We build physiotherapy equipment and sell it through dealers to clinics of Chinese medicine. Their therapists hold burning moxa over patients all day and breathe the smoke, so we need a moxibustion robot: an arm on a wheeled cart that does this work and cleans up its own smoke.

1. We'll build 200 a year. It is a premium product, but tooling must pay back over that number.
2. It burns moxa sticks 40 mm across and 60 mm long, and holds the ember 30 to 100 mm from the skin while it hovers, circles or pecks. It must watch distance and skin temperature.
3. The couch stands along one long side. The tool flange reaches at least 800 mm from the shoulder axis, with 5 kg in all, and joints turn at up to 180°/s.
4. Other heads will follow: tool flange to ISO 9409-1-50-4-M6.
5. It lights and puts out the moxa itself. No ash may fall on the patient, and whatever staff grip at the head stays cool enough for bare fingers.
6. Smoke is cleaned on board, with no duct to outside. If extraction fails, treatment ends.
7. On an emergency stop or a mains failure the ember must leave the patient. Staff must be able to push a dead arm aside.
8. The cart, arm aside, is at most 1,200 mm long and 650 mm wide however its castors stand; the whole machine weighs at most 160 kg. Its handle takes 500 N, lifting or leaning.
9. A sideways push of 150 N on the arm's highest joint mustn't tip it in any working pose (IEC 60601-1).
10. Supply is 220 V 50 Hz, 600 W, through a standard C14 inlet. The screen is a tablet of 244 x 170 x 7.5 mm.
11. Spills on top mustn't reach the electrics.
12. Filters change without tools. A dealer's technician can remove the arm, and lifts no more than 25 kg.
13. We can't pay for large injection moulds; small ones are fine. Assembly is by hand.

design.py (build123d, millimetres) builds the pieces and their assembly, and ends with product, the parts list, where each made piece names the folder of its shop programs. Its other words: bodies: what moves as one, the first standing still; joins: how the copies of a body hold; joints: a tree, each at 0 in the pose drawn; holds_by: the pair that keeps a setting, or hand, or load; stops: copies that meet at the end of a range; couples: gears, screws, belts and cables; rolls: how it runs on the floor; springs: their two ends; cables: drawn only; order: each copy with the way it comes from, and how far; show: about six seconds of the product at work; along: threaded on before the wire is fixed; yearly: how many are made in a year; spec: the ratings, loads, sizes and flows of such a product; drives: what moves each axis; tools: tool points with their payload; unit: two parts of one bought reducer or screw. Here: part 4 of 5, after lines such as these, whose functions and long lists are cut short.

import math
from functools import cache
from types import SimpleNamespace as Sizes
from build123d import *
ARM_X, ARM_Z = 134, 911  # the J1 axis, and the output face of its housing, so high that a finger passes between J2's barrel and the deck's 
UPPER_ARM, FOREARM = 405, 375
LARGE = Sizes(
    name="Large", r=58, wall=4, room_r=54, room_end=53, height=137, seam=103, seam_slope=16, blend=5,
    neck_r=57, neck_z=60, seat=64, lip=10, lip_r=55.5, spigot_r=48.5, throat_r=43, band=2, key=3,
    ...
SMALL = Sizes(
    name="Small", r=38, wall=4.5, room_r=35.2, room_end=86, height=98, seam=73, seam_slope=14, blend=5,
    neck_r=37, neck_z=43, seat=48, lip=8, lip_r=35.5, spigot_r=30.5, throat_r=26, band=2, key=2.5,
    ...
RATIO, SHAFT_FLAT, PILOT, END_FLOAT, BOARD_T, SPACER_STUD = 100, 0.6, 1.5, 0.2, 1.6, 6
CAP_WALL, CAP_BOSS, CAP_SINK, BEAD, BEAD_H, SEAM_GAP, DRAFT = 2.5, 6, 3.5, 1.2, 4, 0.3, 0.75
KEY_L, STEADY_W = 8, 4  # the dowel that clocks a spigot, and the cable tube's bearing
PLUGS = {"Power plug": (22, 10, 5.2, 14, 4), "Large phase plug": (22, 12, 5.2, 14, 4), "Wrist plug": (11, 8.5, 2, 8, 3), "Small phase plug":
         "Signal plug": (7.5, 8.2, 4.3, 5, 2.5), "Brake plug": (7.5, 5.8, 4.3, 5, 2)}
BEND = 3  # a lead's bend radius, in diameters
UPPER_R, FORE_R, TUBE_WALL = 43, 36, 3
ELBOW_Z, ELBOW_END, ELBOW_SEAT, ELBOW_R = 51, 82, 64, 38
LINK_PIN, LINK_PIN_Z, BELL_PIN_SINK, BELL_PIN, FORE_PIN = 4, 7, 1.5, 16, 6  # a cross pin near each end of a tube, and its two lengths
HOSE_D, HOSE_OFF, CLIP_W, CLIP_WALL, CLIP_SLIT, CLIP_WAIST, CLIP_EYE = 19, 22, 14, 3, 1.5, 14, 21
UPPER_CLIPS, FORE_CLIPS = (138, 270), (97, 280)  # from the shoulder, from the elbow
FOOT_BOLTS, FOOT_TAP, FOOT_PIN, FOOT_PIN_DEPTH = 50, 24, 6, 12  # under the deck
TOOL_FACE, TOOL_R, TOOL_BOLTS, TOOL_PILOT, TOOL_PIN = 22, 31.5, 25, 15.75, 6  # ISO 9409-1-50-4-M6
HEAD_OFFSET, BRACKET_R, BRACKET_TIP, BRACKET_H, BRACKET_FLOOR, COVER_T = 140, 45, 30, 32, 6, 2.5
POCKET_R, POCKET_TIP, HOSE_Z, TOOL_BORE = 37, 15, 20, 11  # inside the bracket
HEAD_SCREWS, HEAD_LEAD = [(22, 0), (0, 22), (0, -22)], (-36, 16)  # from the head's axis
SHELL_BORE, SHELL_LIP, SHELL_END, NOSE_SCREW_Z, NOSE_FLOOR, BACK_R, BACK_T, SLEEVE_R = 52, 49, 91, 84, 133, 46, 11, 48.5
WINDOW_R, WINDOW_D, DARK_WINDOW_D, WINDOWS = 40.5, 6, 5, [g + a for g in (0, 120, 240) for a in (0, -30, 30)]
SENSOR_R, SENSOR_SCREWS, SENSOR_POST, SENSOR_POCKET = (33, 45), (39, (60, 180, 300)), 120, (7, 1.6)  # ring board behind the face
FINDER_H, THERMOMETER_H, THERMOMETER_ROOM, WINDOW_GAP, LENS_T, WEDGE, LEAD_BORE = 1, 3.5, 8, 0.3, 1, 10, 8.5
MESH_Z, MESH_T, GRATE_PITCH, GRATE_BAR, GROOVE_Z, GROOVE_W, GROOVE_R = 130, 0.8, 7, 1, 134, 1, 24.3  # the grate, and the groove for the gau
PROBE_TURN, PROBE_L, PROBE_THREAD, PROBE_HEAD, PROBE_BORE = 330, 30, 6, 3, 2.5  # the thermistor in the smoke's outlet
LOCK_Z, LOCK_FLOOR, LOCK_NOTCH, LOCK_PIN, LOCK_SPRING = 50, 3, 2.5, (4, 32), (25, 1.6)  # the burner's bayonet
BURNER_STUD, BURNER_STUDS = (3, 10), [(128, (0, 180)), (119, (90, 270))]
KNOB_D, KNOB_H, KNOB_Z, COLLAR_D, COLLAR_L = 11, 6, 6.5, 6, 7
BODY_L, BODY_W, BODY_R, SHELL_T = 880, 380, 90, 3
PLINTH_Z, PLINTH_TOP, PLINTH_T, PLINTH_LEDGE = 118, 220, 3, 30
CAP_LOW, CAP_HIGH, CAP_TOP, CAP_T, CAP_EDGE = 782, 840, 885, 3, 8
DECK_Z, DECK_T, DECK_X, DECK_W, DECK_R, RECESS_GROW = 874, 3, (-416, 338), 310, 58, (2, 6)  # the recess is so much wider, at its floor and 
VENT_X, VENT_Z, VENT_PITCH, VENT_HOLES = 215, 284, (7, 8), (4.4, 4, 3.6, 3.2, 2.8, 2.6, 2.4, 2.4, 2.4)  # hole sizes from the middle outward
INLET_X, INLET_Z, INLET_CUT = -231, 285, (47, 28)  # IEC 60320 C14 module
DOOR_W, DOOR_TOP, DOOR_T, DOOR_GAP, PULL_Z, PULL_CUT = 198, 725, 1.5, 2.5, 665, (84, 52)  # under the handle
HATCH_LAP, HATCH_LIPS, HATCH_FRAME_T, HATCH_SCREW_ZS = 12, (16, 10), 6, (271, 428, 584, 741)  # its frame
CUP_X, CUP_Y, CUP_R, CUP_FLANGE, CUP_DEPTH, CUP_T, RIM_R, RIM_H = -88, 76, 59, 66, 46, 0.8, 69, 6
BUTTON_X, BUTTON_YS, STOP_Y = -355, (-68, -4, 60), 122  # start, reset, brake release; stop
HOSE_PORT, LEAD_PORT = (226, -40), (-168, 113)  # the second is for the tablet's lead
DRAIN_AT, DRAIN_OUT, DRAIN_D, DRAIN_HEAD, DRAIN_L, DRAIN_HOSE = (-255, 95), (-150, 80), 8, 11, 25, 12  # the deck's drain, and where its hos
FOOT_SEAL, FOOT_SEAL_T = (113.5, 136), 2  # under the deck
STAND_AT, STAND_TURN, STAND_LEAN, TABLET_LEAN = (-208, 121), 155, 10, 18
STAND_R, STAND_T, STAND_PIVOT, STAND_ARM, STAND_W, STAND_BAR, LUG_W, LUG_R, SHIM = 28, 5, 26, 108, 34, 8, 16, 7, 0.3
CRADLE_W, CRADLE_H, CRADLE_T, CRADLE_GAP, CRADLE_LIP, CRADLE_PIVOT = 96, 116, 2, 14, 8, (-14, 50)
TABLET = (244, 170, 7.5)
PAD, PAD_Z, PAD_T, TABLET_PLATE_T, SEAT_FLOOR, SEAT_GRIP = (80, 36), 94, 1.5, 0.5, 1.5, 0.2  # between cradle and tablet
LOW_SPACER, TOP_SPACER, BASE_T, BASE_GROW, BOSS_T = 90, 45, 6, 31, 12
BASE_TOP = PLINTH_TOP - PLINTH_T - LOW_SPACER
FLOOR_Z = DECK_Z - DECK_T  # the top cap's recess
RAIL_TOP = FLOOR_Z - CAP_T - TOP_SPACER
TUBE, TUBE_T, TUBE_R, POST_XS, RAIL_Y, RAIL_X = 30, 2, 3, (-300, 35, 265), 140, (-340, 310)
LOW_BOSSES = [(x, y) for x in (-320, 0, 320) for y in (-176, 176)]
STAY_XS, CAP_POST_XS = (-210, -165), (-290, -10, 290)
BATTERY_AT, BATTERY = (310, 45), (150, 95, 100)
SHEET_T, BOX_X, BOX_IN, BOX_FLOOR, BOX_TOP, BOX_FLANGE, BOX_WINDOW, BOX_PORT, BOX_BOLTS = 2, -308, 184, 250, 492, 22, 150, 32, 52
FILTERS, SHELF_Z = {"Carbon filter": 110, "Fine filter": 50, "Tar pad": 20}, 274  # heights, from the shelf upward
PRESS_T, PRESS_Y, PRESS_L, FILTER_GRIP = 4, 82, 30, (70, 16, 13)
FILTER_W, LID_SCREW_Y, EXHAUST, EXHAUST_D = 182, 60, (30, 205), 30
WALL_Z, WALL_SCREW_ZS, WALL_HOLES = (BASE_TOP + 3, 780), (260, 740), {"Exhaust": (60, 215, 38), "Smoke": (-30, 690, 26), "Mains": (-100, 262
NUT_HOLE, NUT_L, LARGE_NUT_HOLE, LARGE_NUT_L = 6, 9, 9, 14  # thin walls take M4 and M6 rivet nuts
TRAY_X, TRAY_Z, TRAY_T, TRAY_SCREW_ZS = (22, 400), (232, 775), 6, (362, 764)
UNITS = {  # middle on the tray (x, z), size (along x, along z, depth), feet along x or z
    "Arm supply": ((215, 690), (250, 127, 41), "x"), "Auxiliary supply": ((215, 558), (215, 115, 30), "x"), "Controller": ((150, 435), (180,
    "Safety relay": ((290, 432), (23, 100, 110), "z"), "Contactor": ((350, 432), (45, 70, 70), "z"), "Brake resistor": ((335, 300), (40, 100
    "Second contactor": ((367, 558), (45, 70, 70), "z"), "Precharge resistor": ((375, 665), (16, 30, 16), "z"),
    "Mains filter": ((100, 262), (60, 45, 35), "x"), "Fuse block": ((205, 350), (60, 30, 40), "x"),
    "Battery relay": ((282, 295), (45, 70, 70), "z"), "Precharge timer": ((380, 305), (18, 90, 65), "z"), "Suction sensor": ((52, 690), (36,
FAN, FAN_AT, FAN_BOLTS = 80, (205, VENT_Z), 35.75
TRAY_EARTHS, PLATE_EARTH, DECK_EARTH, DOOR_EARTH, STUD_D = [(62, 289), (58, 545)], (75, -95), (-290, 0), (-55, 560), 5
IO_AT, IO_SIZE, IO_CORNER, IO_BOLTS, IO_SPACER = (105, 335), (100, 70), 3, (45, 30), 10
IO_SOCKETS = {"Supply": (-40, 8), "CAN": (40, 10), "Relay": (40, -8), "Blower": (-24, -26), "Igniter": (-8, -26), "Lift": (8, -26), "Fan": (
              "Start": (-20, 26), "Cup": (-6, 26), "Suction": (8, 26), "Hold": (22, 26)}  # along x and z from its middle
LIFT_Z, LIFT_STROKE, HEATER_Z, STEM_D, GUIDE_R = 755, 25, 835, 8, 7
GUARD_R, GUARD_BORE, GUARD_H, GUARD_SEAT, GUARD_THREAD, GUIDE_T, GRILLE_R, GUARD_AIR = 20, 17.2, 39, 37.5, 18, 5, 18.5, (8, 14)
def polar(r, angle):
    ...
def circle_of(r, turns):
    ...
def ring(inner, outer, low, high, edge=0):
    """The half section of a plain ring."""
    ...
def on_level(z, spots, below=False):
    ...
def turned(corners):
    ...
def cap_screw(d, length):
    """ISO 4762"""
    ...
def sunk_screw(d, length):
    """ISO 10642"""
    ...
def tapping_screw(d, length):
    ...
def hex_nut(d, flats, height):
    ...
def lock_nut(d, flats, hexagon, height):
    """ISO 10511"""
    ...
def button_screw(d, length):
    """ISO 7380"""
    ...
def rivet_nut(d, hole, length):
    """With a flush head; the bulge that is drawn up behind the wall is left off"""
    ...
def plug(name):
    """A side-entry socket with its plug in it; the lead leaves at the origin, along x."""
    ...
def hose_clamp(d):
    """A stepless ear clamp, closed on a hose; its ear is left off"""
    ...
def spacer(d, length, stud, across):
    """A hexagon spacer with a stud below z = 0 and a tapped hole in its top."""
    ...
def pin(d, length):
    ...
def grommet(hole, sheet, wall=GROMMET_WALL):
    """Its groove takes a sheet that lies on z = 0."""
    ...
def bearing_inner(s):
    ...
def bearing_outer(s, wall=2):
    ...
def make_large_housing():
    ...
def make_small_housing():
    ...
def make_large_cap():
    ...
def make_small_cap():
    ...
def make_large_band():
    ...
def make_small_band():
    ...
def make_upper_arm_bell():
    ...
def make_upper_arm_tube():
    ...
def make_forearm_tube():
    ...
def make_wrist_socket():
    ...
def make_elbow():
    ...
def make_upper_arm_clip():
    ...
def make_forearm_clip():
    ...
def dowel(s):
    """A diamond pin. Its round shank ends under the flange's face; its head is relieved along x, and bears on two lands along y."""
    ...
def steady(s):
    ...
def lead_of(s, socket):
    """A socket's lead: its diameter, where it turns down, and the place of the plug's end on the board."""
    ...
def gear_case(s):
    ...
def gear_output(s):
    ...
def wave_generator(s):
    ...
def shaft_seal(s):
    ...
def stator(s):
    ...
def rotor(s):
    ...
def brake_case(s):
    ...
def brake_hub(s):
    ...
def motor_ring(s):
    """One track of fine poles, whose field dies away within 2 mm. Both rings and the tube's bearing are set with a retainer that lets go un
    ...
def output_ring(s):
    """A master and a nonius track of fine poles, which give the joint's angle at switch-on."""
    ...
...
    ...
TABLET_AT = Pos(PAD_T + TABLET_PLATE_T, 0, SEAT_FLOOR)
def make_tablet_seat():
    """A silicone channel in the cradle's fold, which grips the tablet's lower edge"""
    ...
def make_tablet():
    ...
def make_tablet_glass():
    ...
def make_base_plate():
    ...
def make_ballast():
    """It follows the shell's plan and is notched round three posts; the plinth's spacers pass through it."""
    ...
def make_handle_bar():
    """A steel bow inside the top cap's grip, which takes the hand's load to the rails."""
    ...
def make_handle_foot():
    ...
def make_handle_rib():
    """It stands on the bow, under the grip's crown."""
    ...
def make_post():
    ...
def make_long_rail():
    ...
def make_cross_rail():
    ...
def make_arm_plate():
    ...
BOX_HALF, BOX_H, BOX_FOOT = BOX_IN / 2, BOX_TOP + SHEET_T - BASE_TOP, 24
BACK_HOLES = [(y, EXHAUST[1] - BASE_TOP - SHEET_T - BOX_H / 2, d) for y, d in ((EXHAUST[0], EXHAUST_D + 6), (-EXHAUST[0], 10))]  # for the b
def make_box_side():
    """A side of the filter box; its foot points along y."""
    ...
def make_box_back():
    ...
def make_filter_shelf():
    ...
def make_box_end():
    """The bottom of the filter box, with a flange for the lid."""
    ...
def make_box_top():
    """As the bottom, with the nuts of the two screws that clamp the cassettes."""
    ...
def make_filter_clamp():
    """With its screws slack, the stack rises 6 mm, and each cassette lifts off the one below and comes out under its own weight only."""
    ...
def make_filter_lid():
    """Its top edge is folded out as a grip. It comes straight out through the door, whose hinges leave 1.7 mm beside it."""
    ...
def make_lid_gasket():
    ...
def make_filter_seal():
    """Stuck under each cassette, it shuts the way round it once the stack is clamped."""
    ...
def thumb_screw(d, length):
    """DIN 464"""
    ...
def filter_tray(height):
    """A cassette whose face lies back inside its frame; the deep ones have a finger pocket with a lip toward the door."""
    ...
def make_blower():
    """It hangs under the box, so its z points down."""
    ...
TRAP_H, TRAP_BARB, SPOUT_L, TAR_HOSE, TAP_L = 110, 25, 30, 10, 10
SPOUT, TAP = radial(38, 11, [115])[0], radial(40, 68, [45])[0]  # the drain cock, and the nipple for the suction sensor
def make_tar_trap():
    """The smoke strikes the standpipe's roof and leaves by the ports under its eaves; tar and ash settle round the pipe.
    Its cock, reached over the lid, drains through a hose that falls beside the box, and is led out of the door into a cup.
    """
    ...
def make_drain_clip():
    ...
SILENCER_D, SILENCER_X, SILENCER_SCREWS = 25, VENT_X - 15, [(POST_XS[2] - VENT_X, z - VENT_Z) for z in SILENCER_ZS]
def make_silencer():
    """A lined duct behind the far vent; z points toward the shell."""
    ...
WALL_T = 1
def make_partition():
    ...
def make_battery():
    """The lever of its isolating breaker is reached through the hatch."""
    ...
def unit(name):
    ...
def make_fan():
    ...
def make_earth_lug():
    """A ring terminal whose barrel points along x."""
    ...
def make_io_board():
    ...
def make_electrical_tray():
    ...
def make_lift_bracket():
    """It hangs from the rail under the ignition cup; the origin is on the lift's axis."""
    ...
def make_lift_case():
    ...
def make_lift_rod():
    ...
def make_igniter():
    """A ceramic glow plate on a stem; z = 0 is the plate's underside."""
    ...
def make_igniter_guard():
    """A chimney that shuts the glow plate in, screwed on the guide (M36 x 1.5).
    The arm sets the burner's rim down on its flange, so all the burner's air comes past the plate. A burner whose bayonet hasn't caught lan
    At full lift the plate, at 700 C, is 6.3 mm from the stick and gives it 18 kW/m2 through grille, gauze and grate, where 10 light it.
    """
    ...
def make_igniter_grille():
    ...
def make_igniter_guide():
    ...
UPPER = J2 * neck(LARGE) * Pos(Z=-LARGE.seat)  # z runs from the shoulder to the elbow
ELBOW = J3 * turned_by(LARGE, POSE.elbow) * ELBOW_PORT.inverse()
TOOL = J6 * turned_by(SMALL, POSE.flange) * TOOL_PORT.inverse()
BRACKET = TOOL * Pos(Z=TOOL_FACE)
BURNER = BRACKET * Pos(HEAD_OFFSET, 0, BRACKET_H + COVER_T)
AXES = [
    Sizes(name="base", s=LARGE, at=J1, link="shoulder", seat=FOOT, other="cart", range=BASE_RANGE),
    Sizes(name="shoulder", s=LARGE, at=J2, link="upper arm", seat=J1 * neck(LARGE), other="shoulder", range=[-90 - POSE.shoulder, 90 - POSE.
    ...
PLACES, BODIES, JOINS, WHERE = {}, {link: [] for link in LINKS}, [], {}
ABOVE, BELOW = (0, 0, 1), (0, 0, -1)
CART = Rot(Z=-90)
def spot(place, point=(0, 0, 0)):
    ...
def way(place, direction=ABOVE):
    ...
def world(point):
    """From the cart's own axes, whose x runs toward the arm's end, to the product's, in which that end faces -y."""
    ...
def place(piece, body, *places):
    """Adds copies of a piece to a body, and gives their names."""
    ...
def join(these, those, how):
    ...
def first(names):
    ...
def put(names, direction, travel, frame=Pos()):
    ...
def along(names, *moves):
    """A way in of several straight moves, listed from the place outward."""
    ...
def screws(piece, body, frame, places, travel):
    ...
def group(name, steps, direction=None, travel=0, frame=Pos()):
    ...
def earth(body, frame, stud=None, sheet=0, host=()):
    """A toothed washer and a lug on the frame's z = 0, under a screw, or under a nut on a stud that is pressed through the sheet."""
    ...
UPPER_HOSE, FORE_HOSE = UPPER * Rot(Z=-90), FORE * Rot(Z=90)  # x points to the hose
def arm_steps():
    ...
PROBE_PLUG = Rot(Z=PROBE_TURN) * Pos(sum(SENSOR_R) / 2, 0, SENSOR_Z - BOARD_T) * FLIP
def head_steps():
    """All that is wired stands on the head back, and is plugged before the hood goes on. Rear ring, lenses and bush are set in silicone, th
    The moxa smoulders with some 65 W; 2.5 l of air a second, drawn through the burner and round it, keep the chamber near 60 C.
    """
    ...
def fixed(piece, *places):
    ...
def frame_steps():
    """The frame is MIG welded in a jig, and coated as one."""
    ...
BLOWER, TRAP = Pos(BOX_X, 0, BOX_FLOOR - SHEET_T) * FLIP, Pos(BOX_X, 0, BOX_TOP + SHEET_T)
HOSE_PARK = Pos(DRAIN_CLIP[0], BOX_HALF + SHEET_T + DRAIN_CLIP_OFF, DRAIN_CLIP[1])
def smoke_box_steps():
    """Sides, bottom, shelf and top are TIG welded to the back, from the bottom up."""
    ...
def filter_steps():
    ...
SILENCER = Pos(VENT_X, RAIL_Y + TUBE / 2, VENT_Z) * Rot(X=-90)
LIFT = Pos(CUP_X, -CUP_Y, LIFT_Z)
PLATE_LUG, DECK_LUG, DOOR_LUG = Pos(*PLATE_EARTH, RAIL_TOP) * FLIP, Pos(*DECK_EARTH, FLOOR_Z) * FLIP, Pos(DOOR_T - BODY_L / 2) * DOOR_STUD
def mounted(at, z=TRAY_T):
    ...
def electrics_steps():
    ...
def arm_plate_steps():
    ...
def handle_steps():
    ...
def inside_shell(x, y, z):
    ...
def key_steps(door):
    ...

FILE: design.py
def shell_steps():
    """Bosses, stays, the hatch's frame and the seam's strip are solvent-bonded inside the shell."""
    stays = [(x, y) for x in STAY_XS for y in (-RAIL_Y, RAIL_Y)]
    shell, door = fixed("Shell", Pos()), place("Door", "door", Pos(X=-BODY_L / 2))
    leaves = join(place("Hinge moving leaf", "door", *[Pos(Z=z) for z in HINGE_ZS]), door, "glue")
    leaves += join(fixed("Hinge fixed leaf", *[Pos(Z=z) for z in HINGE_ZS]), shell, "glue")
    pull = join(place("Door pull", "door", Location(Plane((-BODY_L / 2, 0, PULL_Z), x_dir=(0, -1, 0), z_dir=(-1, 0, 0)))), door, "snap")
    inlet = fixed("Mains inlet", INLET) + fixed("Mains rocker", INLET)
    strip_ = fixed("Seam strip", Location(Plane((SHELL_T - BODY_L / 2, 0, (DOOR_TOP + CAP_HIGH) / 2), x_dir=(0, 1, 0), z_dir=(1, 0, 0))))
    built = (first(shell) + put(join(strip_, shell, "glue"), (1, 0, 0), 20)
             + put(join(fixed("Hatch frame", Location(HATCH.offset(-HATCH_FRAME_T))), shell, "glue"), (0, -1, 0), 20)
             + put(join(fixed("Shell boss", *[inside_shell(x, y, PLINTH_TOP) for x, y in LOW_BOSSES]), shell, "glue"), BELOW, 30)
             + put(join(fixed("Shell stay", *[inside_shell(x, y, RAIL_TOP) for x, y in stays]), shell, "glue"), ABOVE, 30)
             + put(inlet, ABOVE, 40, INLET) + screws("Inlet screw", "cart", INLET, on_level(3, [(x, 0) for x in INLET_SCREWS]), 20)
             + screws("Inlet nut", "cart", INLET, on_level(-SHELL_T, [(x, 0) for x in INLET_SCREWS], below=True), 15)
             + group("door", first(door) + earth("door", DOOR_LUG, "Door stud", DOOR_T, door) + key_steps(door) + put(pull, (-1, 0, 0), 30) + put(leaves, (0, -1, 0), 40), BELOW, 560)
             + put(join(fixed("Door catch", Pos(Z=CATCH_Z)), shell, "glue"), (1, 0, 0), 30))
    return (group("shell", built, ABOVE, 720) + screws("Boss screw", "cart", Pos(), on_level(PLINTH_TOP + BOSS_T, LOW_BOSSES), 30)
            + screws("Boss screw", "cart", Pos(), on_level(RAIL_TOP + BOSS_T, stays), 30))


STAND_TOP = STAND * Pos(Z=STAND_PIVOT) * Rot(Y=STAND_LEAN)
CRADLE = STAND_TOP * Pos(Z=STAND_ARM) * Rot(Y=-STAND_LEAN - TABLET_LEAN) * Pos(-CRADLE_PIVOT[0], 0, -CRADLE_PIVOT[1])


def deck_steps():
    def pivot(frame):
        shims = fixed("Stand shim", *[frame * Rot(Z=turn) * Pos(Y=LUG_W / 2) * Rot(X=-90) for turn in (0, 180)])
        return put(shims, (-1, 0, 0), 25, frame) + screws("Stand screw", "cart", frame, [ACROSS], 50) + screws("Stand nut", "cart", frame, [Rot(Z=180) * ACROSS], 15)

    cap_, deck = fixed("Top cap", Pos()), fixed("Deck", Pos(Z=FLOOR_Z))
    buttons, stop = [(BUTTON_X, y) for y in BUTTON_YS], [(BUTTON_X, STOP_Y)]
    cradle = fixed("Cradle", CRADLE)
    built = (first(deck) + earth("cart", DECK_LUG, "Deck stud", DECK_T, deck)
             + put(join(fixed("Foot seal", Pos(ARM_X, 0, FLOOR_Z - FOOT_SEAL_T)), deck, "glue"), BELOW, 10) + put(join(fixed("Deck drain", Pos(*DRAIN_AT, DECK_Z)), deck, "glue"), ABOVE, 30)
             + put(fixed("Stop button", *on_level(DECK_Z, stop)) + fixed("Deck button", *on_level(DECK_Z, buttons)), ABOVE, 50)
             + screws("Stop button nut", "cart", Pos(), on_level(FLOOR_Z, stop, below=True), 50)
             + screws("Deck button nut", "cart", Pos(), on_level(FLOOR_Z, buttons, below=True), 40)
             + put(fixed("Lead grommet", Pos(*LEAD_PORT, FLOOR_Z)) + fixed("Hose grommet", Pos(*HOSE_PORT, FLOOR_Z)), ABOVE, 10)
             + put(fixed("Stand foot", STAND), ABOVE, 20) + screws("Stand foot screw", "cart", STAND, on_level(-DECK_T, STAND_SCREWS, below=True), 20)
             + put(fixed("Stand arm", STAND_TOP), ABOVE, 40) + pivot(STAND_TOP)
             + group("cradle", first(cradle) + put(fixed("Cradle lug", CRADLE), (-1, 0, 0), 20, CRADLE)
                     + screws("Cradle screw", "cart", CRADLE, [Pos(0, y, z) * Rot(Y=90) for y, z in CRADLE_SCREWS], 15), (1, 0, 0), 60, STAND)
             + pivot(STAND_TOP * Pos(Z=STAND_ARM)))
    steps = (put(fixed("Cup switch", Pos(CUP_X, RAIL_Y, RAIL_TOP)), ABOVE, 30) + screws("Frame screw", "cart", Pos(), [Pos(x, RAIL_Y, RAIL_TOP + 2) for x in SWITCH_SCREW_XS], 30)
             + screws("Top spacer", "cart", Pos(), on_level(RAIL_TOP, CAP_POSTS), 30) + put(cap_, ABOVE, 140)
             + group("deck", built, ABOVE, 70) + screws("Top screw", "cart", Pos(), on_level(DECK_Z, CAP_POSTS), 30)
             + [{"put": join(fixed("Deck sealant", Pos(Z=FLOOR_Z)), deck + cap_, "glue"), "in_place": "poured"}])
    bowls, floors = {}, {}
    for piece, y, fitting, how in (("Ignition cup", -CUP_Y, "Igniter guide", "weld"), ("Ash cup", CUP_Y, "Snuffer", "glue")):
        at = Pos(CUP_X, y, DECK_Z)
        bowls[piece], floors[piece] = join(fixed(piece, at), deck, "rests"), at * Pos(Z=CUP_T - CUP_DEPTH)
        insert = put(join(fixed(fitting, floors[piece]), bowls[piece], how), ABOVE, 70)
        steps += group(piece, first(bowls[piece]) + insert + put(join(fixed("Cup rim", at), bowls[piece], "glue"), ABOVE, 20), ABOVE, 80)
    guard = fixed("Igniter guard", floors["Ignition cup"])
    grille = join(fixed("Igniter grille", floors["Ignition cup"] * Pos(Z=GUARD_H - MESH_T)), guard, "weld")
    steps += put(place("Igniter", "igniter", Pos(CUP_X, -CUP_Y, HEATER_Z)), ABOVE, 130) + group("guard", first(guard) + put(grille, ABOVE, 10), ABOVE, 60)
    return steps, cradle


def tablet_steps(cradle):
    """A magnet pad holds the tablet by a thin plate on its back, against sliding and tipping"""
    face = CRADLE * Location(Plane((0, 0, PAD_Z), x_dir=(0, 1, 0), z_dir=(1, 0, 0)))
    seat, pad = join(fixed("Tablet seat", CRADLE), cradle, "glue"), join(fixed("Tablet pad", face), cradle, "glue")
    tablet = fixed("Tablet", CRADLE * TABLET_AT)
    plate_ = join(join(fixed("Tablet plate", face * Pos(Z=PAD_T)), tablet, "glue"), pad, "magnet")
    return (put(seat, ABOVE, 130, CRADLE) + put(pad, ABOVE, 30, face)
            + group("tablet", first(tablet + fixed("Tablet glass", CRADLE * TABLET_AT)) + put(plate_, BELOW, 10, face), ABOVE, 130, CRADLE))


def product_order():
    steps = frame_steps() + smoke_box_steps() + electrics_steps() + arm_plate_steps()
    steps += screws("Low spacer", "cart", Pos(), on_level(BASE_TOP, LOW_BOSSES), 30) + put(fixed("Plinth", Pos()), ABOVE, 800) + filter_steps()
    silencer = first(fixed("Silencer", SILENCER)) + put(fixed("Exhaust hose clamp", SILENCER * Pos(SILENCER_X - VENT_X, 0, -8)), BELOW, 20, SILENCER)
    steps += shell_steps() + handle_steps() + [{"group": "silencer", "steps": silencer}] + along(["@silencer"], (0, 0, 20), (0, 80, 0))
    steps += screws("Silencer screw", "cart", SILENCER, on_level(SILENCER_D, SILENCER_SCREWS), 50)
    deck, cradle = deck_steps()
    steps += deck + group("arm", arm_steps(), ABOVE, 70)
    steps += along(fixed("Foot screw", *on_level(RAIL_TOP, [(ARM_X + x, y) for x, y in circle_of(FOOT_BOLTS, FOOT_TURNS)], below=True)), (0, 0, -120), (0, 260, 0))
    steps += put(fixed("Hatch", Location(HATCH)), (0, 1, 0), 20) + screws("Hatch screw", "cart", Location(HATCH), on_level(SHELL_T, HATCH_SCREWS), 20)
    return steps + head_steps() + tablet_steps(cradle)


ORDER = product_order()


def copies(piece, shape):
    return [CART * at * shape for at in PLACES[piece]]


if __name__ == "__main__":
    assembly = Compound(children=[
        *copies("Base plate", make_base_plate()),  # Base plate
        *copies("Post", make_post()),  # Post
        *copies("Long rail", make_long_rail()),  # Long rail
        *copies("Cross rail", make_cross_rail()),  # Cross rail
        *copies("Rivet nut", rivet_nut(4, NUT_HOLE, NUT_L)),  # Rivet nut
        *copies("Large rivet nut", rivet_nut(6, LARGE_NUT_HOLE, LARGE_NUT_L)),  # Large rivet nut
        *copies("Castor stem", make_castor_stem()),  # Castor stem
        *copies("Castor fork", make_castor_fork()),  # Castor fork
        *copies("Castor wheels", make_castor_wheels()),  # Castor wheels
        *copies("Castor tyre", make_castor_tyre()),  # Castor tyre
        *copies("Castor nut", lock_nut(12, 18, 10.8, 14.4)),  # Castor nut
        *copies("Ballast", make_ballast()),  # Ballast
        *copies("Ballast screw", cap_screw(6, 90)),  # Ballast screw
        *copies("Battery", make_battery()),  # Battery
        *copies("Box back", make_box_back()),  # Box back
        *copies("Box side", make_box_side()),  # Box side
        *copies("Box end", make_box_end()),  # Box end
        *copies("Box top", make_box_top()),  # Box top
        *copies("Filter shelf", make_filter_shelf()),  # Filter shelf
        *copies("Blower", make_blower()),  # Blower
        *copies("Frame screw", cap_screw(4, 12)),  # Frame screw
        *copies("Tar trap", make_tar_trap()),  # Tar trap
        *copies("Drain clip", make_drain_clip()),  # Drain clip
        *copies("Smoke hose clamp", hose_clamp(HOSE_D)),  # Smoke hose clamp
        *copies("Exhaust hose clamp", hose_clamp(EXHAUST_D)),  # Exhaust hose clamp
        *copies("Filter seal", make_filter_seal()),  # Filter seal
        *copies("Blower grommet", grommet(BACK_HOLES[1][2], SHEET_T)),  # Blower grommet
        *copies("Box screw", cap_screw(5, 8)),  # Box screw
        *copies("Electrical tray", make_electrical_tray()),  # Electrical tray
        *copies("Arm supply", unit("Arm supply")),  # Arm supply
        *copies("Auxiliary supply", unit("Auxiliary supply")),  # Auxiliary supply
        *copies("Controller", unit("Controller")),  # Controller
        *copies("Safety relay", unit("Safety relay")),  # Safety relay
        *copies("Contactor", unit("Contactor")),  # Contactor
        *copies("Second contactor", unit("Second contactor")),  # Second contactor
        *copies("Precharge resistor", unit("Precharge resistor")),  # Precharge resistor
        *copies("Brake resistor", unit("Brake resistor")),  # Brake resistor
        *copies("Mains filter", unit("Mains filter")),  # Mains filter
        *copies("Fuse block", unit("Fuse block")),  # Fuse block
        *copies("Battery relay", unit("Battery relay")),  # Battery relay
        *copies("Precharge timer", unit("Precharge timer")),  # Precharge timer
        *copies("Suction sensor", unit("Suction sensor")),  # Suction sensor
        *copies("Fan", make_fan()),  # Fan
        *copies("Unit screw", cap_screw(4, 8)),  # Unit screw
        *copies("Long screw", cap_screw(4, 30)),  # Long screw
        *copies("Tray spacer", spacer(3, IO_SPACER, 6, 5.5)),  # Tray spacer
        *copies("IO board", make_io_board()),  # IO board
        *copies("Large board screw", cap_screw(LARGE.small_screw, 6)),  # Large board screw
        *copies("Earth lock washer", turned(ring(2.65, 5, 0, 1))),  # Earth lock washer
        *copies("Earth lug", make_earth_lug()),  # Earth lug
        *copies("Earth screw", cap_screw(5, 8)),  # Earth screw
        *copies("Lift bracket", make_lift_bracket()),  # Lift bracket
        *copies("Lift case", make_lift_case()),  # Lift case
        *copies("Lift rod", make_lift_rod()),  # Lift rod
        *copies("Partition", make_partition()),  # Partition
        *copies("Exhaust grommet", grommet(WALL_HOLES["Exhaust"][2], WALL_T)),  # Exhaust grommet
        *copies("Smoke grommet", grommet(WALL_HOLES["Smoke"][2], WALL_T)),  # Smoke grommet
        *copies("Mains grommet", grommet(WALL_HOLES["Mains"][2], WALL_T)),  # Mains grommet
        *copies("Loom grommet", grommet(WALL_HOLES["Loom"][2], WALL_T)),  # Loom grommet
        *copies("Sensor grommet", grommet(WALL_HOLES["Sensor"][2], WALL_T)),  # Sensor grommet
        *copies("Tray screw", cap_screw(4, 16)),  # Tray screw
        *copies("Arm plate", make_arm_plate()),  # Arm plate
        *copies("Foot pin", pin(FOOT_PIN, 20)),  # Foot pin
        *copies("Plate screw", cap_screw(8, 12)),  # Plate screw
        *copies("Arm foot", make_arm_foot()),  # Arm foot
        *copies("Foot screw", cap_screw(8, 30)),  # Foot screw
        *copies("Low spacer", spacer(4, LOW_SPACER, 6, 8)),  # Low spacer
        *copies("Plinth", make_plinth()),  # Plinth
        *copies("Filter lid", make_filter_lid()),  # Filter lid
        *copies("Carbon filter", filter_tray(FILTERS["Carbon filter"])),  # Carbon filter
        *copies("Fine filter", filter_tray(FILTERS["Fine filter"])),  # Fine filter
        *copies("Tar pad", filter_tray(FILTERS["Tar pad"])),  # Tar pad
        *copies("Lid gasket", make_lid_gasket()),  # Lid gasket
        *copies("Thumb screw", thumb_screw(4, 12)),  # Thumb screw
        *copies("Filter clamp", make_filter_clamp()),  # Filter clamp
        *copies("Clamp screw", thumb_screw(6, PRESS_L)),  # Clamp screw
        *copies("Silencer", make_silencer()),  # Silencer
        *copies("Shell", make_shell()),  # Shell
        *copies("Door", make_door()),  # Door
        *copies("Hinge moving leaf", make_hinge_moving_leaf()),  # Hinge moving leaf
        *copies("Hinge fixed leaf", make_hinge_fixed_leaf()),  # Hinge fixed leaf
        *copies("Door pull", make_door_pull()),  # Door pull
        *copies("Mains inlet", make_mains_inlet()),  # Mains inlet
        *copies("Mains rocker", make_mains_rocker()),  # Mains rocker
        *copies("Seam strip", make_seam_strip()),  # Seam strip
        *copies("Hatch frame", make_hatch_frame()),  # Hatch frame
        *copies("Shell boss", make_shell_boss()),  # Shell boss
        *copies("Shell stay", make_shell_stay()),  # Shell stay
        *copies("Inlet screw", sunk_screw(3, 10)),  # Inlet screw
        *copies("Inlet nut", hex_nut(3, 5.5, 2.4)),  # Inlet nut
        *copies("Door stud", pin(STUD_D, 10)),  # Door stud
        *copies("Earth nut", hex_nut(5, 8, 4.7)),  # Earth nut
        *copies("Door catch", make_door_catch()),  # Door catch
        *copies("Boss screw", cap_screw(4, 20)),  # Boss screw
        *copies("Handle bar", make_handle_bar()),  # Handle bar
        *copies("Handle foot", make_handle_foot()),  # Handle foot
        *copies("Handle rib", make_handle_rib()),  # Handle rib
        *copies("Handle screw", cap_screw(6, 35)),  # Handle screw
        *copies("Silencer screw", cap_screw(4, 35)),  # Silencer screw
        *copies("Hatch", make_hatch()),  # Hatch
        *copies("Hatch screw", sunk_screw(3, 10)),  # Hatch screw
        *copies("Top cap", make_top_cap()),  # Top cap
        *copies("Deck", make_deck()),  # Deck
        *copies("Cradle", make_cradle()),  # Cradle
        *copies("Deck stud", pin(STUD_D, 10)),  # Deck stud
        *copies("Stop button", make_stop_button()),  # Stop button
        *copies("Deck button", make_deck_button()),  # Deck button
        *copies("Stop button nut", make_stop_button_nut()),  # Stop button nut
        *copies("Deck button nut", make_deck_button_nut()),  # Deck button nut
        *copies("Lead grommet", grommet(LEAD_HOLE, DECK_T, (LEAD_HOLE - TABLET_LEAD) / 2)),  # Lead grommet
        *copies("Hose grommet", grommet(HOSE_HOLE, DECK_T)),  # Hose grommet
        *copies("Stand foot", make_stand_foot()),  # Stand foot
        *copies("Stand foot screw", cap_screw(3, 8)),  # Stand foot screw
        *copies("Stand arm", make_stand_arm()),  # Stand arm
        *copies("Stand shim", turned(ring(2.05, 4, 0, SHIM))),  # Stand shim
        *copies("Stand screw", cap_screw(4, 40)),  # Stand screw
        *copies("Stand nut", lock_nut(4, 7, 3.2, 5)),  # Stand nut
        *copies("Cradle lug", make_cradle_lug()),  # Cradle lug
        *copies("Cradle screw", sunk_screw(3, 8)),  # Cradle screw
        *copies("Top spacer", spacer(4, TOP_SPACER, 8, 8)),  # Top spacer
        *copies("Top screw", sunk_screw(4, 16)),  # Top screw
        *copies("Ignition cup", make_ignition_cup()),  # Ignition cup
        *copies("Igniter guide", make_igniter_guide()),  # Igniter guide
        *copies("Cup rim", make_cup_rim()),  # Cup rim
        *copies("Ash cup", make_ash_cup()),  # Ash cup
        *copies("Igniter", make_igniter()),  # Igniter
        *copies("Igniter guard", make_igniter_guard()),  # Igniter guard
        *copies("Igniter grille", make_igniter_grille()),  # Igniter grille
        *copies("Burner key", make_burner_key()),  # Burner key
        *copies("Key grip", make_key_grip()),  # Key grip
        *copies("Key clip", make_key_clip()),  # Key clip
        *copies("Snuffer", make_snuffer()),  # Snuffer
        *copies("Cup switch", make_cup_switch()),  # Cup switch
        *copies("Foot seal", make_foot_seal()),  # Foot seal
        *copies("Deck drain", make_deck_drain()),  # Deck drain
        *copies("Deck sealant", make_deck_sealant()),  # Deck sealant
        *copies("Large motor casing", make_large_motor_casing()),  # Large motor casing
        *copies("Large end plate", make_large_end_plate()),  # Large end plate
        *copies("Large motor shaft", make_large_motor_shaft()),  # Large motor shaft
        *copies("Large output flange", make_large_output_flange()),  # Large output flange
        *copies("Large stator", stator(LARGE)),  # Large stator
        *copies("Large rotor", rotor(LARGE)),  # Large rotor
        *copies("Large gear case", gear_case(LARGE)),  # Large gear case
        *copies("Large gear output", gear_output(LARGE)),  # Large gear output
        *copies("Large wave generator", wave_generator(LARGE)),  # Large wave generator
        *copies("Large cable tube", make_large_cable_tube()),  # Large cable tube
        *copies("Large dowel", dowel(LARGE)),  # Large dowel
        *copies("Large key dowel", pin(LARGE.key, KEY_L)),  # Large key dowel
        *copies("Large tube bearing inner", bearing_inner(steady(LARGE))),  # Large tube bearing inner
        *copies("Large tube bearing outer", bearing_outer(steady(LARGE), 0.7)),  # Large tube bearing outer
        *copies("Large bearing inner", bearing_inner(LARGE)),  # Large bearing inner
        *copies("Large bearing outer", bearing_outer(LARGE)),  # Large bearing outer
        *copies("Large end plate screw", cap_screw(LARGE.small_screw, LARGE.plate_screw)),  # Large end plate screw
        *copies("Large board spacer", board_spacer(LARGE)),  # Large board spacer
        *copies("Large shaft seal", shaft_seal(LARGE)),  # Large shaft seal
        *copies("Large brake case", brake_case(LARGE)),  # Large brake case
        *copies("Large brake hub", brake_hub(LARGE)),  # Large brake hub
        *copies("Large brake screw", cap_screw(LARGE.small_screw, LARGE.brake_screw)),  # Large brake screw
        *copies("Large motor encoder ring", motor_ring(LARGE)),  # Large motor encoder ring
        *copies("Large housing", make_large_housing()),  # Large housing
        *copies("Large gear screw", cap_screw(LARGE.screw, LARGE.gear_screw)),  # Large gear screw
        *copies("Large flange screw", cap_screw(LARGE.screw, LARGE.flange_screw)),  # Large flange screw
        *copies("Large output encoder ring", output_ring(LARGE)),  # Large output encoder ring
        *copies("Large cap post", cap_post(LARGE)),  # Large cap post
        *copies("Large drive board", make_large_drive_board()),  # Large drive board
        *copies("Large cap", make_large_cap()),  # Large cap
        *copies("Cap screw", cap_screw(3, 10)),  # Cap screw
        *copies("Small motor casing", make_small_motor_casing()),  # Small motor casing
        *copies("Small end plate", make_small_end_plate()),  # Small end plate
        *copies("Small motor shaft", make_small_motor_shaft()),  # Small motor shaft
        *copies("Small output flange", make_small_output_flange()),  # Small output flange
        *copies("Small stator", stator(SMALL)),  # Small stator
        *copies("Small rotor", rotor(SMALL)),  # Small rotor
        *copies("Small gear case", gear_case(SMALL)),  # Small gear case
        *copies("Small gear output", gear_output(SMALL)),  # Small gear output
        *copies("Small wave generator", wave_generator(SMALL)),  # Small wave generator
        *copies("Small cable tube", make_small_cable_tube()),  # Small cable tube
        *copies("Small dowel", dowel(SMALL)),  # Small dowel
        *copies("Small key dowel", pin(SMALL.key, KEY_L)),  # Small key dowel
        *copies("Small tube bearing inner", bearing_inner(steady(SMALL))),  # Small tube bearing inner
        *copies("Small tube bearing outer", bearing_outer(steady(SMALL), 0.7)),  # Small tube bearing outer
        *copies("Small bearing inner", bearing_inner(SMALL)),  # Small bearing inner
        *copies("Small bearing outer", bearing_outer(SMALL)),  # Small bearing outer
        *copies("Small end plate screw", cap_screw(SMALL.small_screw, SMALL.plate_screw)),  # Small end plate screw
        *copies("Small board spacer", board_spacer(SMALL)),  # Small board spacer
        *copies("Small shaft seal", shaft_seal(SMALL)),  # Small shaft seal
        *copies("Small brake case", brake_case(SMALL)),  # Small brake case
        *copies("Small brake hub", brake_hub(SMALL)),  # Small brake hub
        *copies("Small brake screw", cap_screw(SMALL.small_screw, SMALL.brake_screw)),  # Small brake screw
        *copies("Small motor encoder ring", motor_ring(SMALL)),  # Small motor encoder ring
        *copies("Small housing", make_small_housing()),  # Small housing
        *copies("Small gear screw", cap_screw(SMALL.screw, SMALL.gear_screw)),  # Small gear screw
        *copies("Small flange screw", cap_screw(SMALL.screw, SMALL.flange_screw)),  # Small flange screw
        *copies("Small output encoder ring", output_ring(SMALL)),  # Small output encoder ring
        *copies("Small cap post", cap_post(SMALL)),  # Small cap post
        *copies("Small drive board", make_small_drive_board()),  # Small drive board

        *copies("Small board screw", cap_screw(SMALL.small_screw, 6)),  # Small board screw
        *copies("Small cap", make_small_cap()),  # Small cap
        *copies("Power plug", plug("Power plug")),  # Power plug
        *copies("Large phase plug", plug("Large phase plug")),  # Large phase plug
        *copies("Wrist plug", plug("Wrist plug")),  # Wrist plug
        *copies("Small phase plug", plug("Small phase plug")),  # Small phase plug
        *copies("Signal plug", plug("Signal plug")),  # Signal plug
        *copies("Brake plug", plug("Brake plug")),  # Brake plug
        *copies("Upper arm tube", make_upper_arm_tube()),  # Upper arm tube
        *copies("Upper arm bell", make_upper_arm_bell()),  # Upper arm bell
        *copies("Upper arm clip", make_upper_arm_clip()),  # Upper arm clip
        *copies("Clip screw", tapping_screw(2.9, 13)),  # Clip screw
        *copies("Forearm tube", make_forearm_tube()),  # Forearm tube
        *copies("Forearm clip", make_forearm_clip()),  # Forearm clip
        *copies("Elbow", make_elbow()),  # Elbow
        *copies("Wrist socket", make_wrist_socket()),  # Wrist socket
        *copies("Bell pin", pin(LINK_PIN, BELL_PIN)),  # Bell pin
        *copies("Forearm pin", pin(LINK_PIN, FORE_PIN)),  # Forearm pin
        *copies("Tool flange", make_tool_flange()),  # Tool flange
        *copies("Tool pin", pin(TOOL_PIN, 14)),  # Tool pin
        *copies("Large neck screw", sunk_screw(LARGE.screw, LARGE.neck_screw)),  # Large neck screw
        *copies("Large teal band", make_large_band()),  # Large teal band
        *copies("Large white band", make_large_band()),  # Large white band
        *copies("Small neck screw", sunk_screw(SMALL.screw, SMALL.neck_screw)),  # Small neck screw
        *copies("Small white band", make_small_band()),  # Small white band
        *copies("Small teal band", make_small_band()),  # Small teal band
        *copies("Head back", make_head_back()),  # Head back
        *copies("Head nose", make_head_nose()),  # Head nose
        *copies("Head shell", make_head_shell()),  # Head shell
        *copies("Burner", make_burner()),  # Burner
        *copies("Burner cap", make_burner_cap()),  # Burner cap
        *copies("Burner stud", pin(*BURNER_STUD)),  # Burner stud
        *copies("Lock spring", make_lock_spring()),  # Lock spring
        *copies("Lock pin", pin(*LOCK_PIN)),  # Lock pin
        *copies("Ember gauze", make_ember_gauze()),  # Ember gauze
        *copies("Gauze ring", make_gauze_ring()),  # Gauze ring
        *copies("Ash mesh", make_ash_mesh()),  # Ash mesh
        *copies("Moxa stick", make_moxa_stick()),  # Moxa stick
        *copies("Moxa holder", make_moxa_holder()),  # Moxa holder
        *copies("Feed spring", make_feed_spring()),  # Feed spring
        *copies("Sensor window", make_sensor_window()),  # Sensor window
        *copies("Lamp lens", pin(WINDOW_D - 0.1, LENS_T)),  # Lamp lens
        *copies("Sensor board", make_sensor_board()),  # Sensor board
        *copies("Sensor spacer", spacer(3, SENSOR_POST, 6, 5.5)),  # Sensor spacer
        *copies("Head button screw", button_screw(3, 6)),  # Head button screw
        *copies("Skin thermometer", make_skin_thermometer()),  # Skin thermometer
        *copies("Head plug", upright_plug("Signal plug")),  # Head plug
        *copies("Probe plug", upright_plug("Brake plug")),  # Probe plug
        *copies("Smoke probe", make_smoke_probe()),  # Smoke probe
        *copies("Smoke chamber", make_smoke_chamber()),  # Smoke chamber
        *copies("Nose screw", sunk_screw(2, 8)),  # Nose screw
        *copies("Rear ring", make_rear_ring()),  # Rear ring
        *copies("Head bracket", make_head_bracket()),  # Head bracket
        *copies("Bracket screw", cap_screw(6, 16)),  # Bracket screw
        *copies("Bracket cover", make_bracket_cover()),  # Bracket cover
        *copies("Cover screw", sunk_screw(2, 8)),  # Cover screw
        *copies("Lead bush", make_lead_bush()),  # Lead bush
        *copies("Smoke elbow", make_smoke_elbow()),  # Smoke elbow
        *copies("Head screw", cap_screw(4, 40)),  # Head screw
        *copies("Head knob", make_head_knob()),  # Head knob
        *copies("Knob stud", turned(ring(0, 2, -22, 0, 0.4))),  # Knob stud
        *copies("Knob collar", turned(ring(2.1, COLLAR_D / 2, 0, COLLAR_L))),  # Knob collar
        *copies("Tablet", make_tablet()),  # Tablet
        *copies("Tablet glass", make_tablet_glass()),  # Tablet glass
        *copies("Tablet seat", make_tablet_seat()),  # Tablet seat
        *copies("Tablet pad", plate(PAD, PAD_T, 4)),  # Tablet pad
        *copies("Tablet plate", plate(PAD, TABLET_PLATE_T, 4)),  # Tablet plate
    ])

# ---------------------------------------------------------------- Cables and hoses


def through(body, frame, *points):
    """Points of a cable on one body, each (place, direction) in that frame."""
    return [[body, spot(frame, p), way(frame, d)] for p, d in points]


def backward(points):
    return [[body, p, [-v for v in d]] for body, p, d in points[::-1]]


def cable(d, colour, *runs):
    return {"d": d, "finish": colour + " rubber", "through": [[body, world(p), world(d)] for run in runs for body, p, d in run]}


def off_the_board(axis, socket):
    """A lead from its plug's end until it has turned down."""
    s = axis.s
    lead = lead_of(s, socket)
    z, r = s.board_z + BOARD_T + lead.height, BEND * lead.d
    level = [((x, 0, z), (1, 0, 0)) for x in sorted({0, lead.run})]
    return through(axis.link, axis.at * lead.at, *level, ((lead.run + r, 0, z - r), BELOW))


def down_the_tube(axis, socket, side):
    """On through the cable tube, where it twists, to the output flange."""
    s = axis.s
    return off_the_board(axis, socket) + through(axis.other, axis.seat, ((0, -side * (s.tube_r - s.tube_wall) / 2, s.lip + 12), BELOW))


def down_the_neck(axis, socket):
    """On beside the motor, and out through the neck."""
    s = axis.s
    lead = lead_of(s, socket)
    (x, y), r = lead.drop, BEND * lead.d
    return off_the_board(axis, socket) + through(axis.link, axis.at, ((x, y, s.neck_z + r), BELOW), ((x + r, y, s.neck_z), (1, 0, 0)))


def arm_loom(kind, side, colour):
    """A lead from board to board; it stays with the joint in whose tube it twists, and unplugs under the next cap."""
    a1, a2, a3, a4, a5, a6 = AXES
    tube, neck_, wrist = "Tube " + kind, "Neck " + kind, "Wrist power" if kind == "power" else "Tube signal"
    upper = through("upper arm", UPPER, ((side * 6, 0, UPPER_ARM / 2), ABOVE))
    fore = through("forearm", ELBOW, ((0, -side * 4, ELBOW_Z - 30), ABOVE), ((30, -side * 4, ELBOW_Z), (1, 0, 0)))
    runs = [(LARGE, down_the_neck(a1, neck_) + backward(down_the_tube(a2, tube, side))), (LARGE, down_the_neck(a2, neck_) + upper + backward(down_the_neck(a3, neck_))),
            (SMALL, down_the_tube(a3, wrist, -side) + fore + backward(down_the_neck(a4, neck_))), (SMALL, down_the_tube(a4, tube, side) + backward(down_the_neck(a5, neck_))),
            (SMALL, down_the_tube(a5, tube, side) + backward(down_the_neck(a6, neck_)))]
    return [cable(lead_of(s, neck_).d, colour, run) for s, run in runs]


def joint_leads(axis):
    """The motor's three phases rise through the end plate's slot, and the brake's pair from the brake's side, to sockets on top of the board."""
    s = axis.s
    motor, brake = lead_of(s, "Motor"), lead_of(s, "Brake")
    out, r, z = math.hypot(*brake.drop), BEND * brake.d, s.plate_end + 5
    return [cable(motor.d, "black", off_the_board(axis, "Motor"), through(axis.link, axis.at, ((*polar(s.lead_r, motor.angle), s.stator_end), BELOW))),
            cable(brake.d, "black", off_the_board(axis, "Brake"),
                  through(axis.link, axis.at * Rot(Z=brake.angle), ((out, 0, z + r), BELOW), ((out - r, 0, z), (-1, 0, 0)), ((s.brake_r, 0, z), (-1, 0, 0))))]


OUT, IN, FORWARD, AFT = (0, 1, 0), (0, -1, 0), (1, 0, 0), (-1, 0, 0)


def cart(*points):
    return through("cart", Pos(), *points)


def terminal(name, dx, dz, reach):
    """A lead that leaves the face of a unit on the tray, and runs straight out as far as y = reach."""
    (x, z), depth = {"IO board": (IO_AT, IO_SPACER + BOARD_T), "Fan": (FAN_AT, 25)}.get(name) or (UNITS[name][0], UNITS[name][1][2])
    return cart(((x + dx, TUBE / 2 - RAIL_Y + TRAY_T + depth, z + dz), OUT), ((x + dx, reach, z + dz), OUT))


def patch(d, colour, a, b, reach=0):
    """A lead between two units on the tray, in a half loop before them."""
    out, back = terminal(*a, reach), terminal(*b, reach)
    span = Vector(back[1][1]) - Vector(out[1][1])
    top = Vector(out[1][1]) + span / 2 + Vector(0, min(span.length / 2, 70), 0)
    return cable(d, colour, out, cart((tuple(top), tuple(span))), backward(back))


def to_battery(d, colour, dx, *lead):
    out, (x, y) = terminal(*lead, 10), BATTERY_AT
    return cable(d, colour, out, cart(((x + dx, y, out[1][1][2] - 60), BELOW), ((x + dx, y, BASE_TOP + BATTERY[2]), BELOW)))


def io(socket):
    return "IO board", *IO_SOCKETS[socket]


def wall_hole(name, dy=0, dz=0):
    y, z, _ = WALL_HOLES[name]
    return cart(((POST_XS[1] - TUBE / 2 - 6, y + dy, z + dz), FORWARD), ((POST_XS[1] - TUBE / 2 + 5, y + dy, z + dz), FORWARD))


def from_deck(y, depth):
    return cart(((BUTTON_X, y, DECK_Z - depth), BELOW), ((BUTTON_X, y * 0.8, RAIL_TOP - 50), BELOW), ((-230, y / 2 - 30, 740), (1, 0, -0.6)))


def hose():
    """The smoke hose, 15 mm bore: from the elbow in the head, down the arm and through the deck to the tar trap.

    It is a stretch hose on a spring-wire helix, which bends on its own diameter and draws out to three times its length. It is drawn closed, and slides in the clips:
    the 225 mm across the wrist give 675, where lighting the moxa takes 450. Its fine ribs are left off
    """
    upper, fore, (x, y) = UPPER_R + HOSE_OFF, FORE_R + HOSE_OFF, HOSE_PORT
    return (through("head", BRACKET, ((BARB_CLAMP + 8, 0, HOSE_Z), AFT), ((BARB_CLAMP, 0, HOSE_Z), AFT), ((-BRACKET_R, 0, HOSE_Z), AFT), ((-69, -24, 19), (0, -1, -0.1)))
            + through("forearm", FORE_HOSE, ((41, 20, 409), (1, -0.3, -0.9)), ((fore, 0, 352), BELOW), *[((fore, 0, z), BELOW) for z in FORE_CLIPS[::-1]])
            + through("forearm", ELBOW, ((0, -68, 44), (-1, 0, -0.2)), ((-66, -38, 18), (-0.4, 0.8, -0.6)))
            + through("upper arm", UPPER_HOSE, ((upper + 10, -32, 385), (0, 0.6, -0.8)), ((upper + 5, -2, 320), BELOW), *[((upper, 0, z), BELOW) for z in UPPER_CLIPS[::-1]],
                      ((upper + 7, 0, 70), (0.2, 0, -1)))
            + through("shoulder", Pos(ARM_X, 0, ARM_Z), ((-60, 118, 56), (1, 0.1, -0.1)), ((68, 70, 48), (0.6, -0.8, -0.05)))
            + cart(((x, y, DECK_Z + 14), BELOW), ((x, y, 780), BELOW), ((x - 90, WALL_HOLES["Smoke"][0], WALL_HOLES["Smoke"][1]), AFT)) + backward(wall_hole("Smoke"))
            + cart(((BOX_X + 80, -5, WALL_HOLES["Smoke"][1]), AFT), ((BOX_X, 0, BOX_TOP + SHEET_T + TRAP_H), BELOW),
                   ((BOX_X, 0, BOX_TOP + SHEET_T + TRAP_H - TRAP_BARB), BELOW)))


def into_arm(socket, side):
    return cart(((ARM_X, -side * 4, RAIL_TOP - 50), ABOVE)) + backward(down_the_tube(AXES[0], socket, side))


def to_base_brake():
    """Up J1's tube, over its board and down beside the brake's lead, into which it is spliced at the brake."""
    axis, s = AXES[0], LARGE
    brake, top = lead_of(s, "Brake"), s.height - CAP_BOSS - 3
    out, r, beside, z = math.hypot(*brake.drop), 8, 3, s.plate_end + 5
    return (cart(((ARM_X - 4, 0, RAIL_TOP - 50), ABOVE), ((ARM_X - 4, 0, ARM_Z + 11), ABOVE))
            + through(axis.link, axis.at * Rot(Z=brake.angle), ((2, 4, top - r), ABOVE), ((2 + r, 4, top), FORWARD), ((out - r, beside, top), FORWARD), ((out, beside, top - r), BELOW),
                      ((out, beside, z + r), BELOW), ((out - r, beside, z), AFT), ((s.brake_r, beside, z), AFT)))


def to_head():
    """In the head it runs straight to its plug, 7 mm clear of the smoke chamber."""
    x, y = HEAD_LEAD
    low = BRACKET_FLOOR + 1.6
    return (off_the_board(AXES[5], "Tube signal") + through("head", TOOL, ((0, 0, -4), ABOVE))
            + through("head", BRACKET, ((0, 0, low - 9), ABOVE), ((9, 0, low), FORWARD), ((50, 0, low), FORWARD), ((HEAD_OFFSET + x - 10, y, low), FORWARD), ((HEAD_OFFSET + x, y, low + 10), ABOVE))
            + through("head", BURNER, ((x, y, 0), ABOVE), ((x, y, BACK_T + 2), ABOVE), ((x, y, SENSOR_Z - BOARD_T - PLUGS["Signal plug"][0]), ABOVE)))


def lug(body, frame, reach=24):
    """An earth wire as it leaves its lug."""
    return through(body, frame, ((16, 0, 3), FORWARD), ((reach, 0, 6), (1, 0, 0.8)))


# Mains, 220 V 5 A: switched and fused inlet, mains filter, arm supply. The earth wire runs from the inlet to its own lug on the tray;
#   from a second lug, wires run to the door, and to the arm plate (arm and frame) and on to the deck.
# 48 V: the arm supply (16 A) feeds the fuse block and the battery's charger. The battery (120 Wh, 40 A) reaches the fuse block only through its own breaker and the battery relay,
#   which the IO board holds shut only while moxa burns. With a cold head the mains rocker so makes everything dead but the brake release, and nothing moves. If the mains fails with a lit one,
#   the controller lifts the head, presses it on the snuffer, and then drops the relay. It doesn't light unless the cup switch finds the ash cup in its place and the battery is half full.
# Arm, 15 A fuse (30 A for a second): through two contactors in series to the red pair, 1.5 mm2 on XT30 plugs, which feeds J1 to J3. The precharge resistor across the second
#   fills the drives' 0.7 mF with 2.2 A at most (RC 15 ms), and the timer closes that contactor 0.3 s after the first. The brake resistor takes what the arm gives back.
#   A 6.3 A fuse on J3's board feeds the wrist's pair, 0.5 mm2.
#   Each drive board drives its motor (3 phases; 13 A rated and 20 A peak in J1 to J3, 4 A peak in the wrist), pulses its 24 V brake at half duty, and reads both encoder rings.
# 24 V, 14 A: the auxiliary supply is a converter on a 10 A fuse. Fuses of 10, 3, 2 and 1 A feed IO board, controller, safety relay and head.
#   The IO board switches blower (3 A, with its tacho), igniter (3 A, only while the head stands in the cup), lift (0.6 A), battery relay (0.2 A) and fan, and reads start button,
#   cup switch and suction sensor. The suction at the trap falls to a third when clogged filters pass only 1.5 l/s, and rises if the hose is blocked; either ends the treatment.
#   Empty poles key its plugs: the start button's is an XH of four poles, the lift's an XH of five and the supply's a VH of four, the last two wired on their outer poles.
#   The blue lead has four cores, CAN and the head's 24 V, and passes from board to board to the sensor board: a skin thermometer, three range finders, five lamps,
#   and the probe in the smoke's outlet (44 C at full flow), which ends the treatment at 70 C, that is at 1.1 l/s.
# Stop button: two channels to the safety relay, stop category 1. It cuts the igniter and tells the controller at once; that halts the arm, and draws a head that is over
#   the patient 200 mm straight back. After 1.5 s the relay drops both contactors whatever the controller does, and the brakes close; blower and skin thermometer run on.
#   Unlatching the button starts nothing: the relay needs the reset button with both mirror contacts shut, and the arm then waits for the start button.
# Brake release: while the third button is held, its contacts change J1's brake over from the drive board to the battery's own 24 V output (0.5 A), which lies ahead of the battery relay.
#   The dead arm then swings away from the patient with some 40 N at the head, and can't fall, since J1 stands upright.
# The tablet takes 5 V and data from the controller, by its USB lead.
# Each pair or bundle is drawn as one cable, a socket that a joint doesn't use has a blind plug, and the cart's plugs and ties are left off
CABLES = [
    cable(HOSE_D, "#7c8088", hose()),
    cable(EXHAUST_D, "grey", cart(((BOX_X + BOX_HALF - 26, *EXHAUST), FORWARD), ((BOX_X + BOX_HALF + 10, *EXHAUST), FORWARD)), wall_hole("Exhaust"),
          cart(((SILENCER_X - 95, 50, 235), (1, -0.1, 0.4)), ((SILENCER_X, RAIL_Y, VENT_Z), OUT), ((SILENCER_X, RAIL_Y + TUBE / 2 - 2, VENT_Z), OUT))),
    *arm_loom("power", 1, "red"), *arm_loom("signal", -1, "blue"), *[lead for axis in AXES for lead in joint_leads(axis)],
    cable(lead_of(SMALL, "Tube signal").d, "blue", to_head()),
    cable(1.5, "white", through("head", BURNER * PROBE_AT, ((0, 0, PROBE_HEAD), ABOVE), ((-6, 0, PROBE_HEAD + 6), AFT)), through("head", BURNER * PROBE_PLUG, ((0, 0, PLUGS["Brake plug"][0]), BELOW))),
    cable(lead_of(LARGE, "Tube power").d, "red", terminal("Second contactor", -10, 25, 0), cart(((290, 55, 670), (-0.8, 0, 1))), into_arm("Tube power", 1)),
    cable(lead_of(LARGE, "Tube signal").d, "blue", terminal("Controller", 0, 45, -30), cart(((140, 20, 560), ABOVE)), into_arm("Tube signal", -1)),
    cable(7, "black", cart(((INLET_X, 28 - BODY_W / 2, INLET_Z), OUT), ((-170, -108, 275), FORWARD)), wall_hole("Mains", 0, -2), cart(((50, -70, 260), (0.6, 1, 0))),
          backward(terminal("Mains filter", -15, 0, -70))),
    cable(3, "green", cart(((INLET_X + 15, 28 - BODY_W / 2, INLET_Z + 7), OUT), ((-170, -110, 285), FORWARD)), wall_hole("Mains", 0, 4),
          cart(((45, -96, 278), (1, 0, 0.8)), ((88, -96, 292), FORWARD), ((100, -104, 291), IN)), backward(lug("cart", mounted(TRAY_EARTHS[0])))),
    cable(3, "green", lug("cart", mounted(TRAY_EARTHS[1])), cart(((92, -70, 600), ABOVE), ((112, -62, 760), ABOVE)), backward(lug("cart", PLATE_LUG))),
    cable(3, "green", lug("cart", PLATE_LUG), cart(((110, -50, 770), BELOW), ((70, -62, 560), (-0.3, 0, -1))), backward(wall_hole("Loom", -6, 0)),
          cart(((-150, -20, 700), (-0.6, 0.1, 1)), ((-245, 0, 820), (-0.2, 0, 1))), backward(lug("cart", DECK_LUG))),
    cable(3, "green", lug("cart", mounted(TRAY_EARTHS[1])), cart(((85, -80, 535), (-0.3, 0.6, -0.6))), backward(wall_hole("Loom", 6, 0)),
          cart(((-200, -75, 560), (-1, 0, 0.3)), ((-340, -75, 590), (-1, 0, 0.6)), ((-400, -68, 640), AFT)), backward(lug("door", DOOR_LUG))),
    patch(6, "black", ("Mains filter", 10, 10), ("Arm supply", -105, -40)),
    to_battery(4, "red", 50, "Arm supply", 105, -40), to_battery(5, "red", 10, "Battery relay", 10, 25), to_battery(3, "grey", -55, "Controller", 75, -10),
    patch(5, "red", ("Arm supply", 80, -40), ("Fuse block", -20, 8), -10), patch(5, "red", ("Battery relay", -10, 25), ("Fuse block", 20, 8), -35),
    patch(3, "orange", io("Hold"), ("Battery relay", -10, -20), -35),
    patch(5, "red", ("Fuse block", 20, -8), ("Contactor", -8, 25), 10), patch(5, "red", ("Contactor", 10, 25), ("Second contactor", 10, -25), -20),
    patch(3, "red", ("Second contactor", 10, 25), ("Precharge resistor", 0, 5), -30), patch(4, "red", ("Second contactor", 0, -10), ("Brake resistor", 0, 35)),
    patch(4, "red", ("Fuse block", 7, 8), ("Auxiliary supply", 85, -40), -20), patch(4, "orange", ("Auxiliary supply", 60, -40), ("Fuse block", -6, 8), -30),
    patch(3, "orange", ("Safety relay", 0, -35), ("Contactor", -12, -10)), patch(3, "orange", ("Safety relay", 0, 28), ("Precharge timer", 0, 15)),
    patch(3, "orange", ("Precharge timer", 0, 35), ("Second contactor", -12, -25)),
    patch(3, "grey", ("Safety relay", 0, 0), ("Controller", 75, 10)),
    patch(3, "orange", ("Fuse block", 7, -8), ("Safety relay", 0, 40)), patch(4, "orange", ("Fuse block", -6, -8), ("Controller", 70, 30), -45),
    patch(4, "orange", ("Fuse block", -20, -8), io("Supply"), -55), patch(3, "blue", ("Controller", 40, -40), io("CAN"), -50),
    patch(3, "orange", ("Safety relay", 0, -15), io("Relay")), patch(2, "black", io("Fan"), ("Fan", -37, 20), -70),
    cable(TABLET_LEAD, "black", through("cart", CRADLE * TABLET_AT, ((TABLET[2] / 2, -70, 0), BELOW)), cart(((-190, 160, 915), (0.5, -1, -0.2)), ((*LEAD_PORT, DECK_Z + 6), BELOW), ((*LEAD_PORT, 800), BELOW)),
          wall_hole("Loom"), cart(((100, -10, 505), FORWARD)), backward(terminal("Controller", -40, 45, -35))),
    cable(4, "yellow", from_deck(STOP_Y, 40), wall_hole("Loom", 6, 5), cart(((160, 20, 505), FORWARD)), backward(terminal("Safety relay", 0, 15, 0))),
    cable(2.5, "black", from_deck(BUTTON_YS[0], 30), wall_hole("Loom", -6, 5), cart(((60, -20, 450), BELOW)), backward(terminal(*io("Start"), -60))),
    cable(2.5, "yellow", from_deck(BUTTON_YS[1], 30), wall_hole("Loom", 0, 5), cart(((160, 20, 495), FORWARD)), backward(terminal("Safety relay", 0, 8, 0))),
    cable(2.5, "orange", from_deck(BUTTON_YS[2], 30), wall_hole("Sensor", -3, -3),
          cart(((150, 100, 600), (1, 0, -0.3)), ((310, 100, 420), BELOW), ((310, 75, 290), BELOW), ((310, 75, BASE_TOP + BATTERY[2]), BELOW))),
    cable(2.5, "black", from_deck(BUTTON_YS[2], 30), wall_hole("Sensor", -3, 3), to_base_brake()),
    cable(2.5, "black", cart(((CUP_X + SWITCH[0] / 2, RAIL_Y + 3, RAIL_TOP + 13), FORWARD), ((CUP_X + 55, RAIL_Y - 14, RAIL_TOP + 11), (0.3, -1, -0.2)), ((CUP_X + 60, RAIL_Y - 34, RAIL_TOP - 25), BELOW)),
          wall_hole("Sensor", 3, -3), cart(((85, 30, 470), (0, -0.3, -1))), backward(terminal(*io("Cup"), -60))),
    patch(2.5, "black", ("Suction sensor", 0, -15), io("Suction"), -50),
    cable(4, "light grey", through("cart", TRAP * TAP, ((0, 0, 2), ABOVE), ((0, 0, TAP_L + 5), ABOVE)), wall_hole("Sensor", 3, 3), cart(((55, 25, 665), (0, -1, 0.6))), backward(terminal("Suction sensor", 0, 12, -60))),
    cable(TAR_HOSE, "light grey", through("cart", TRAP * SPOUT, ((0, 0, SPOUT_L - 10), ABOVE), ((0, 0, SPOUT_L + 32), ABOVE), ((40, 8, SPOUT_L + 64), (1, 0.2, 0))),
          through("cart", HOSE_PARK, ((0, 0, 15), BELOW), ((0, 0, -110), BELOW))),
    cable(DRAIN_HOSE, "light grey", cart(((*DRAIN_AT, DECK_Z - DRAIN_L + 14), BELOW), ((*DRAIN_AT, RAIL_TOP - 40), BELOW), ((*DRAIN_OUT, BOX_TOP - 30), BELOW), ((*DRAIN_OUT, BASE_TOP - BASE_T - 2), BELOW))),
    cable(3, "black", cart(((BOX_X + 52, -EXHAUST[0], EXHAUST[1]), FORWARD), ((BOX_X + BOX_HALF + 10, -EXHAUST[0], EXHAUST[1]), FORWARD), ((-90, -55, 380), (0.3, 0, 1))),
          wall_hole("Loom", -5, -5), cart(((55, -35, 420), BELOW)), backward(terminal(*io("Blower"), -60))),
    cable(3, "black", cart(((CUP_X, -CUP_Y, LIFT_Z - 95), BELOW)), wall_hole("Loom", 0, -5), cart(((55, -28, 420), BELOW)), backward(terminal(*io("Lift"), -60))),
    cable(3, "white", through("igniter", LIFT, ((STEM_D / 2, 0, 24), FORWARD)), cart(((CUP_X + 55, -CUP_Y, LIFT_Z - 20), BELOW), ((-30, -70, 580), BELOW)), wall_hole("Loom", 5, -5),
          cart(((55, -21, 420), BELOW)), backward(terminal(*io("Igniter"), -60))),
]

# ---------------------------------------------------------------- The product

WHITE, SILVER, DARK, TEAL = "#f2f2f2 paint", "#9fadb3 paint", "#66676f paint", "#109c9c plastic"
ALUMINIUM, STEEL, STAINLESS, SHEET_STEEL = "aluminium 6061-T6", "mild steel S235", "stainless steel 304", "steel DC01"
SHEET_ALUMINIUM, GALVANISED = "aluminium 5052-H32", "galvanised steel DX51D"


def made(material, finish, *names, **more):
    return {name: {"folder": name.lower().replace(" ", "_"), "material": material, "finish": finish, **more} for name in names}
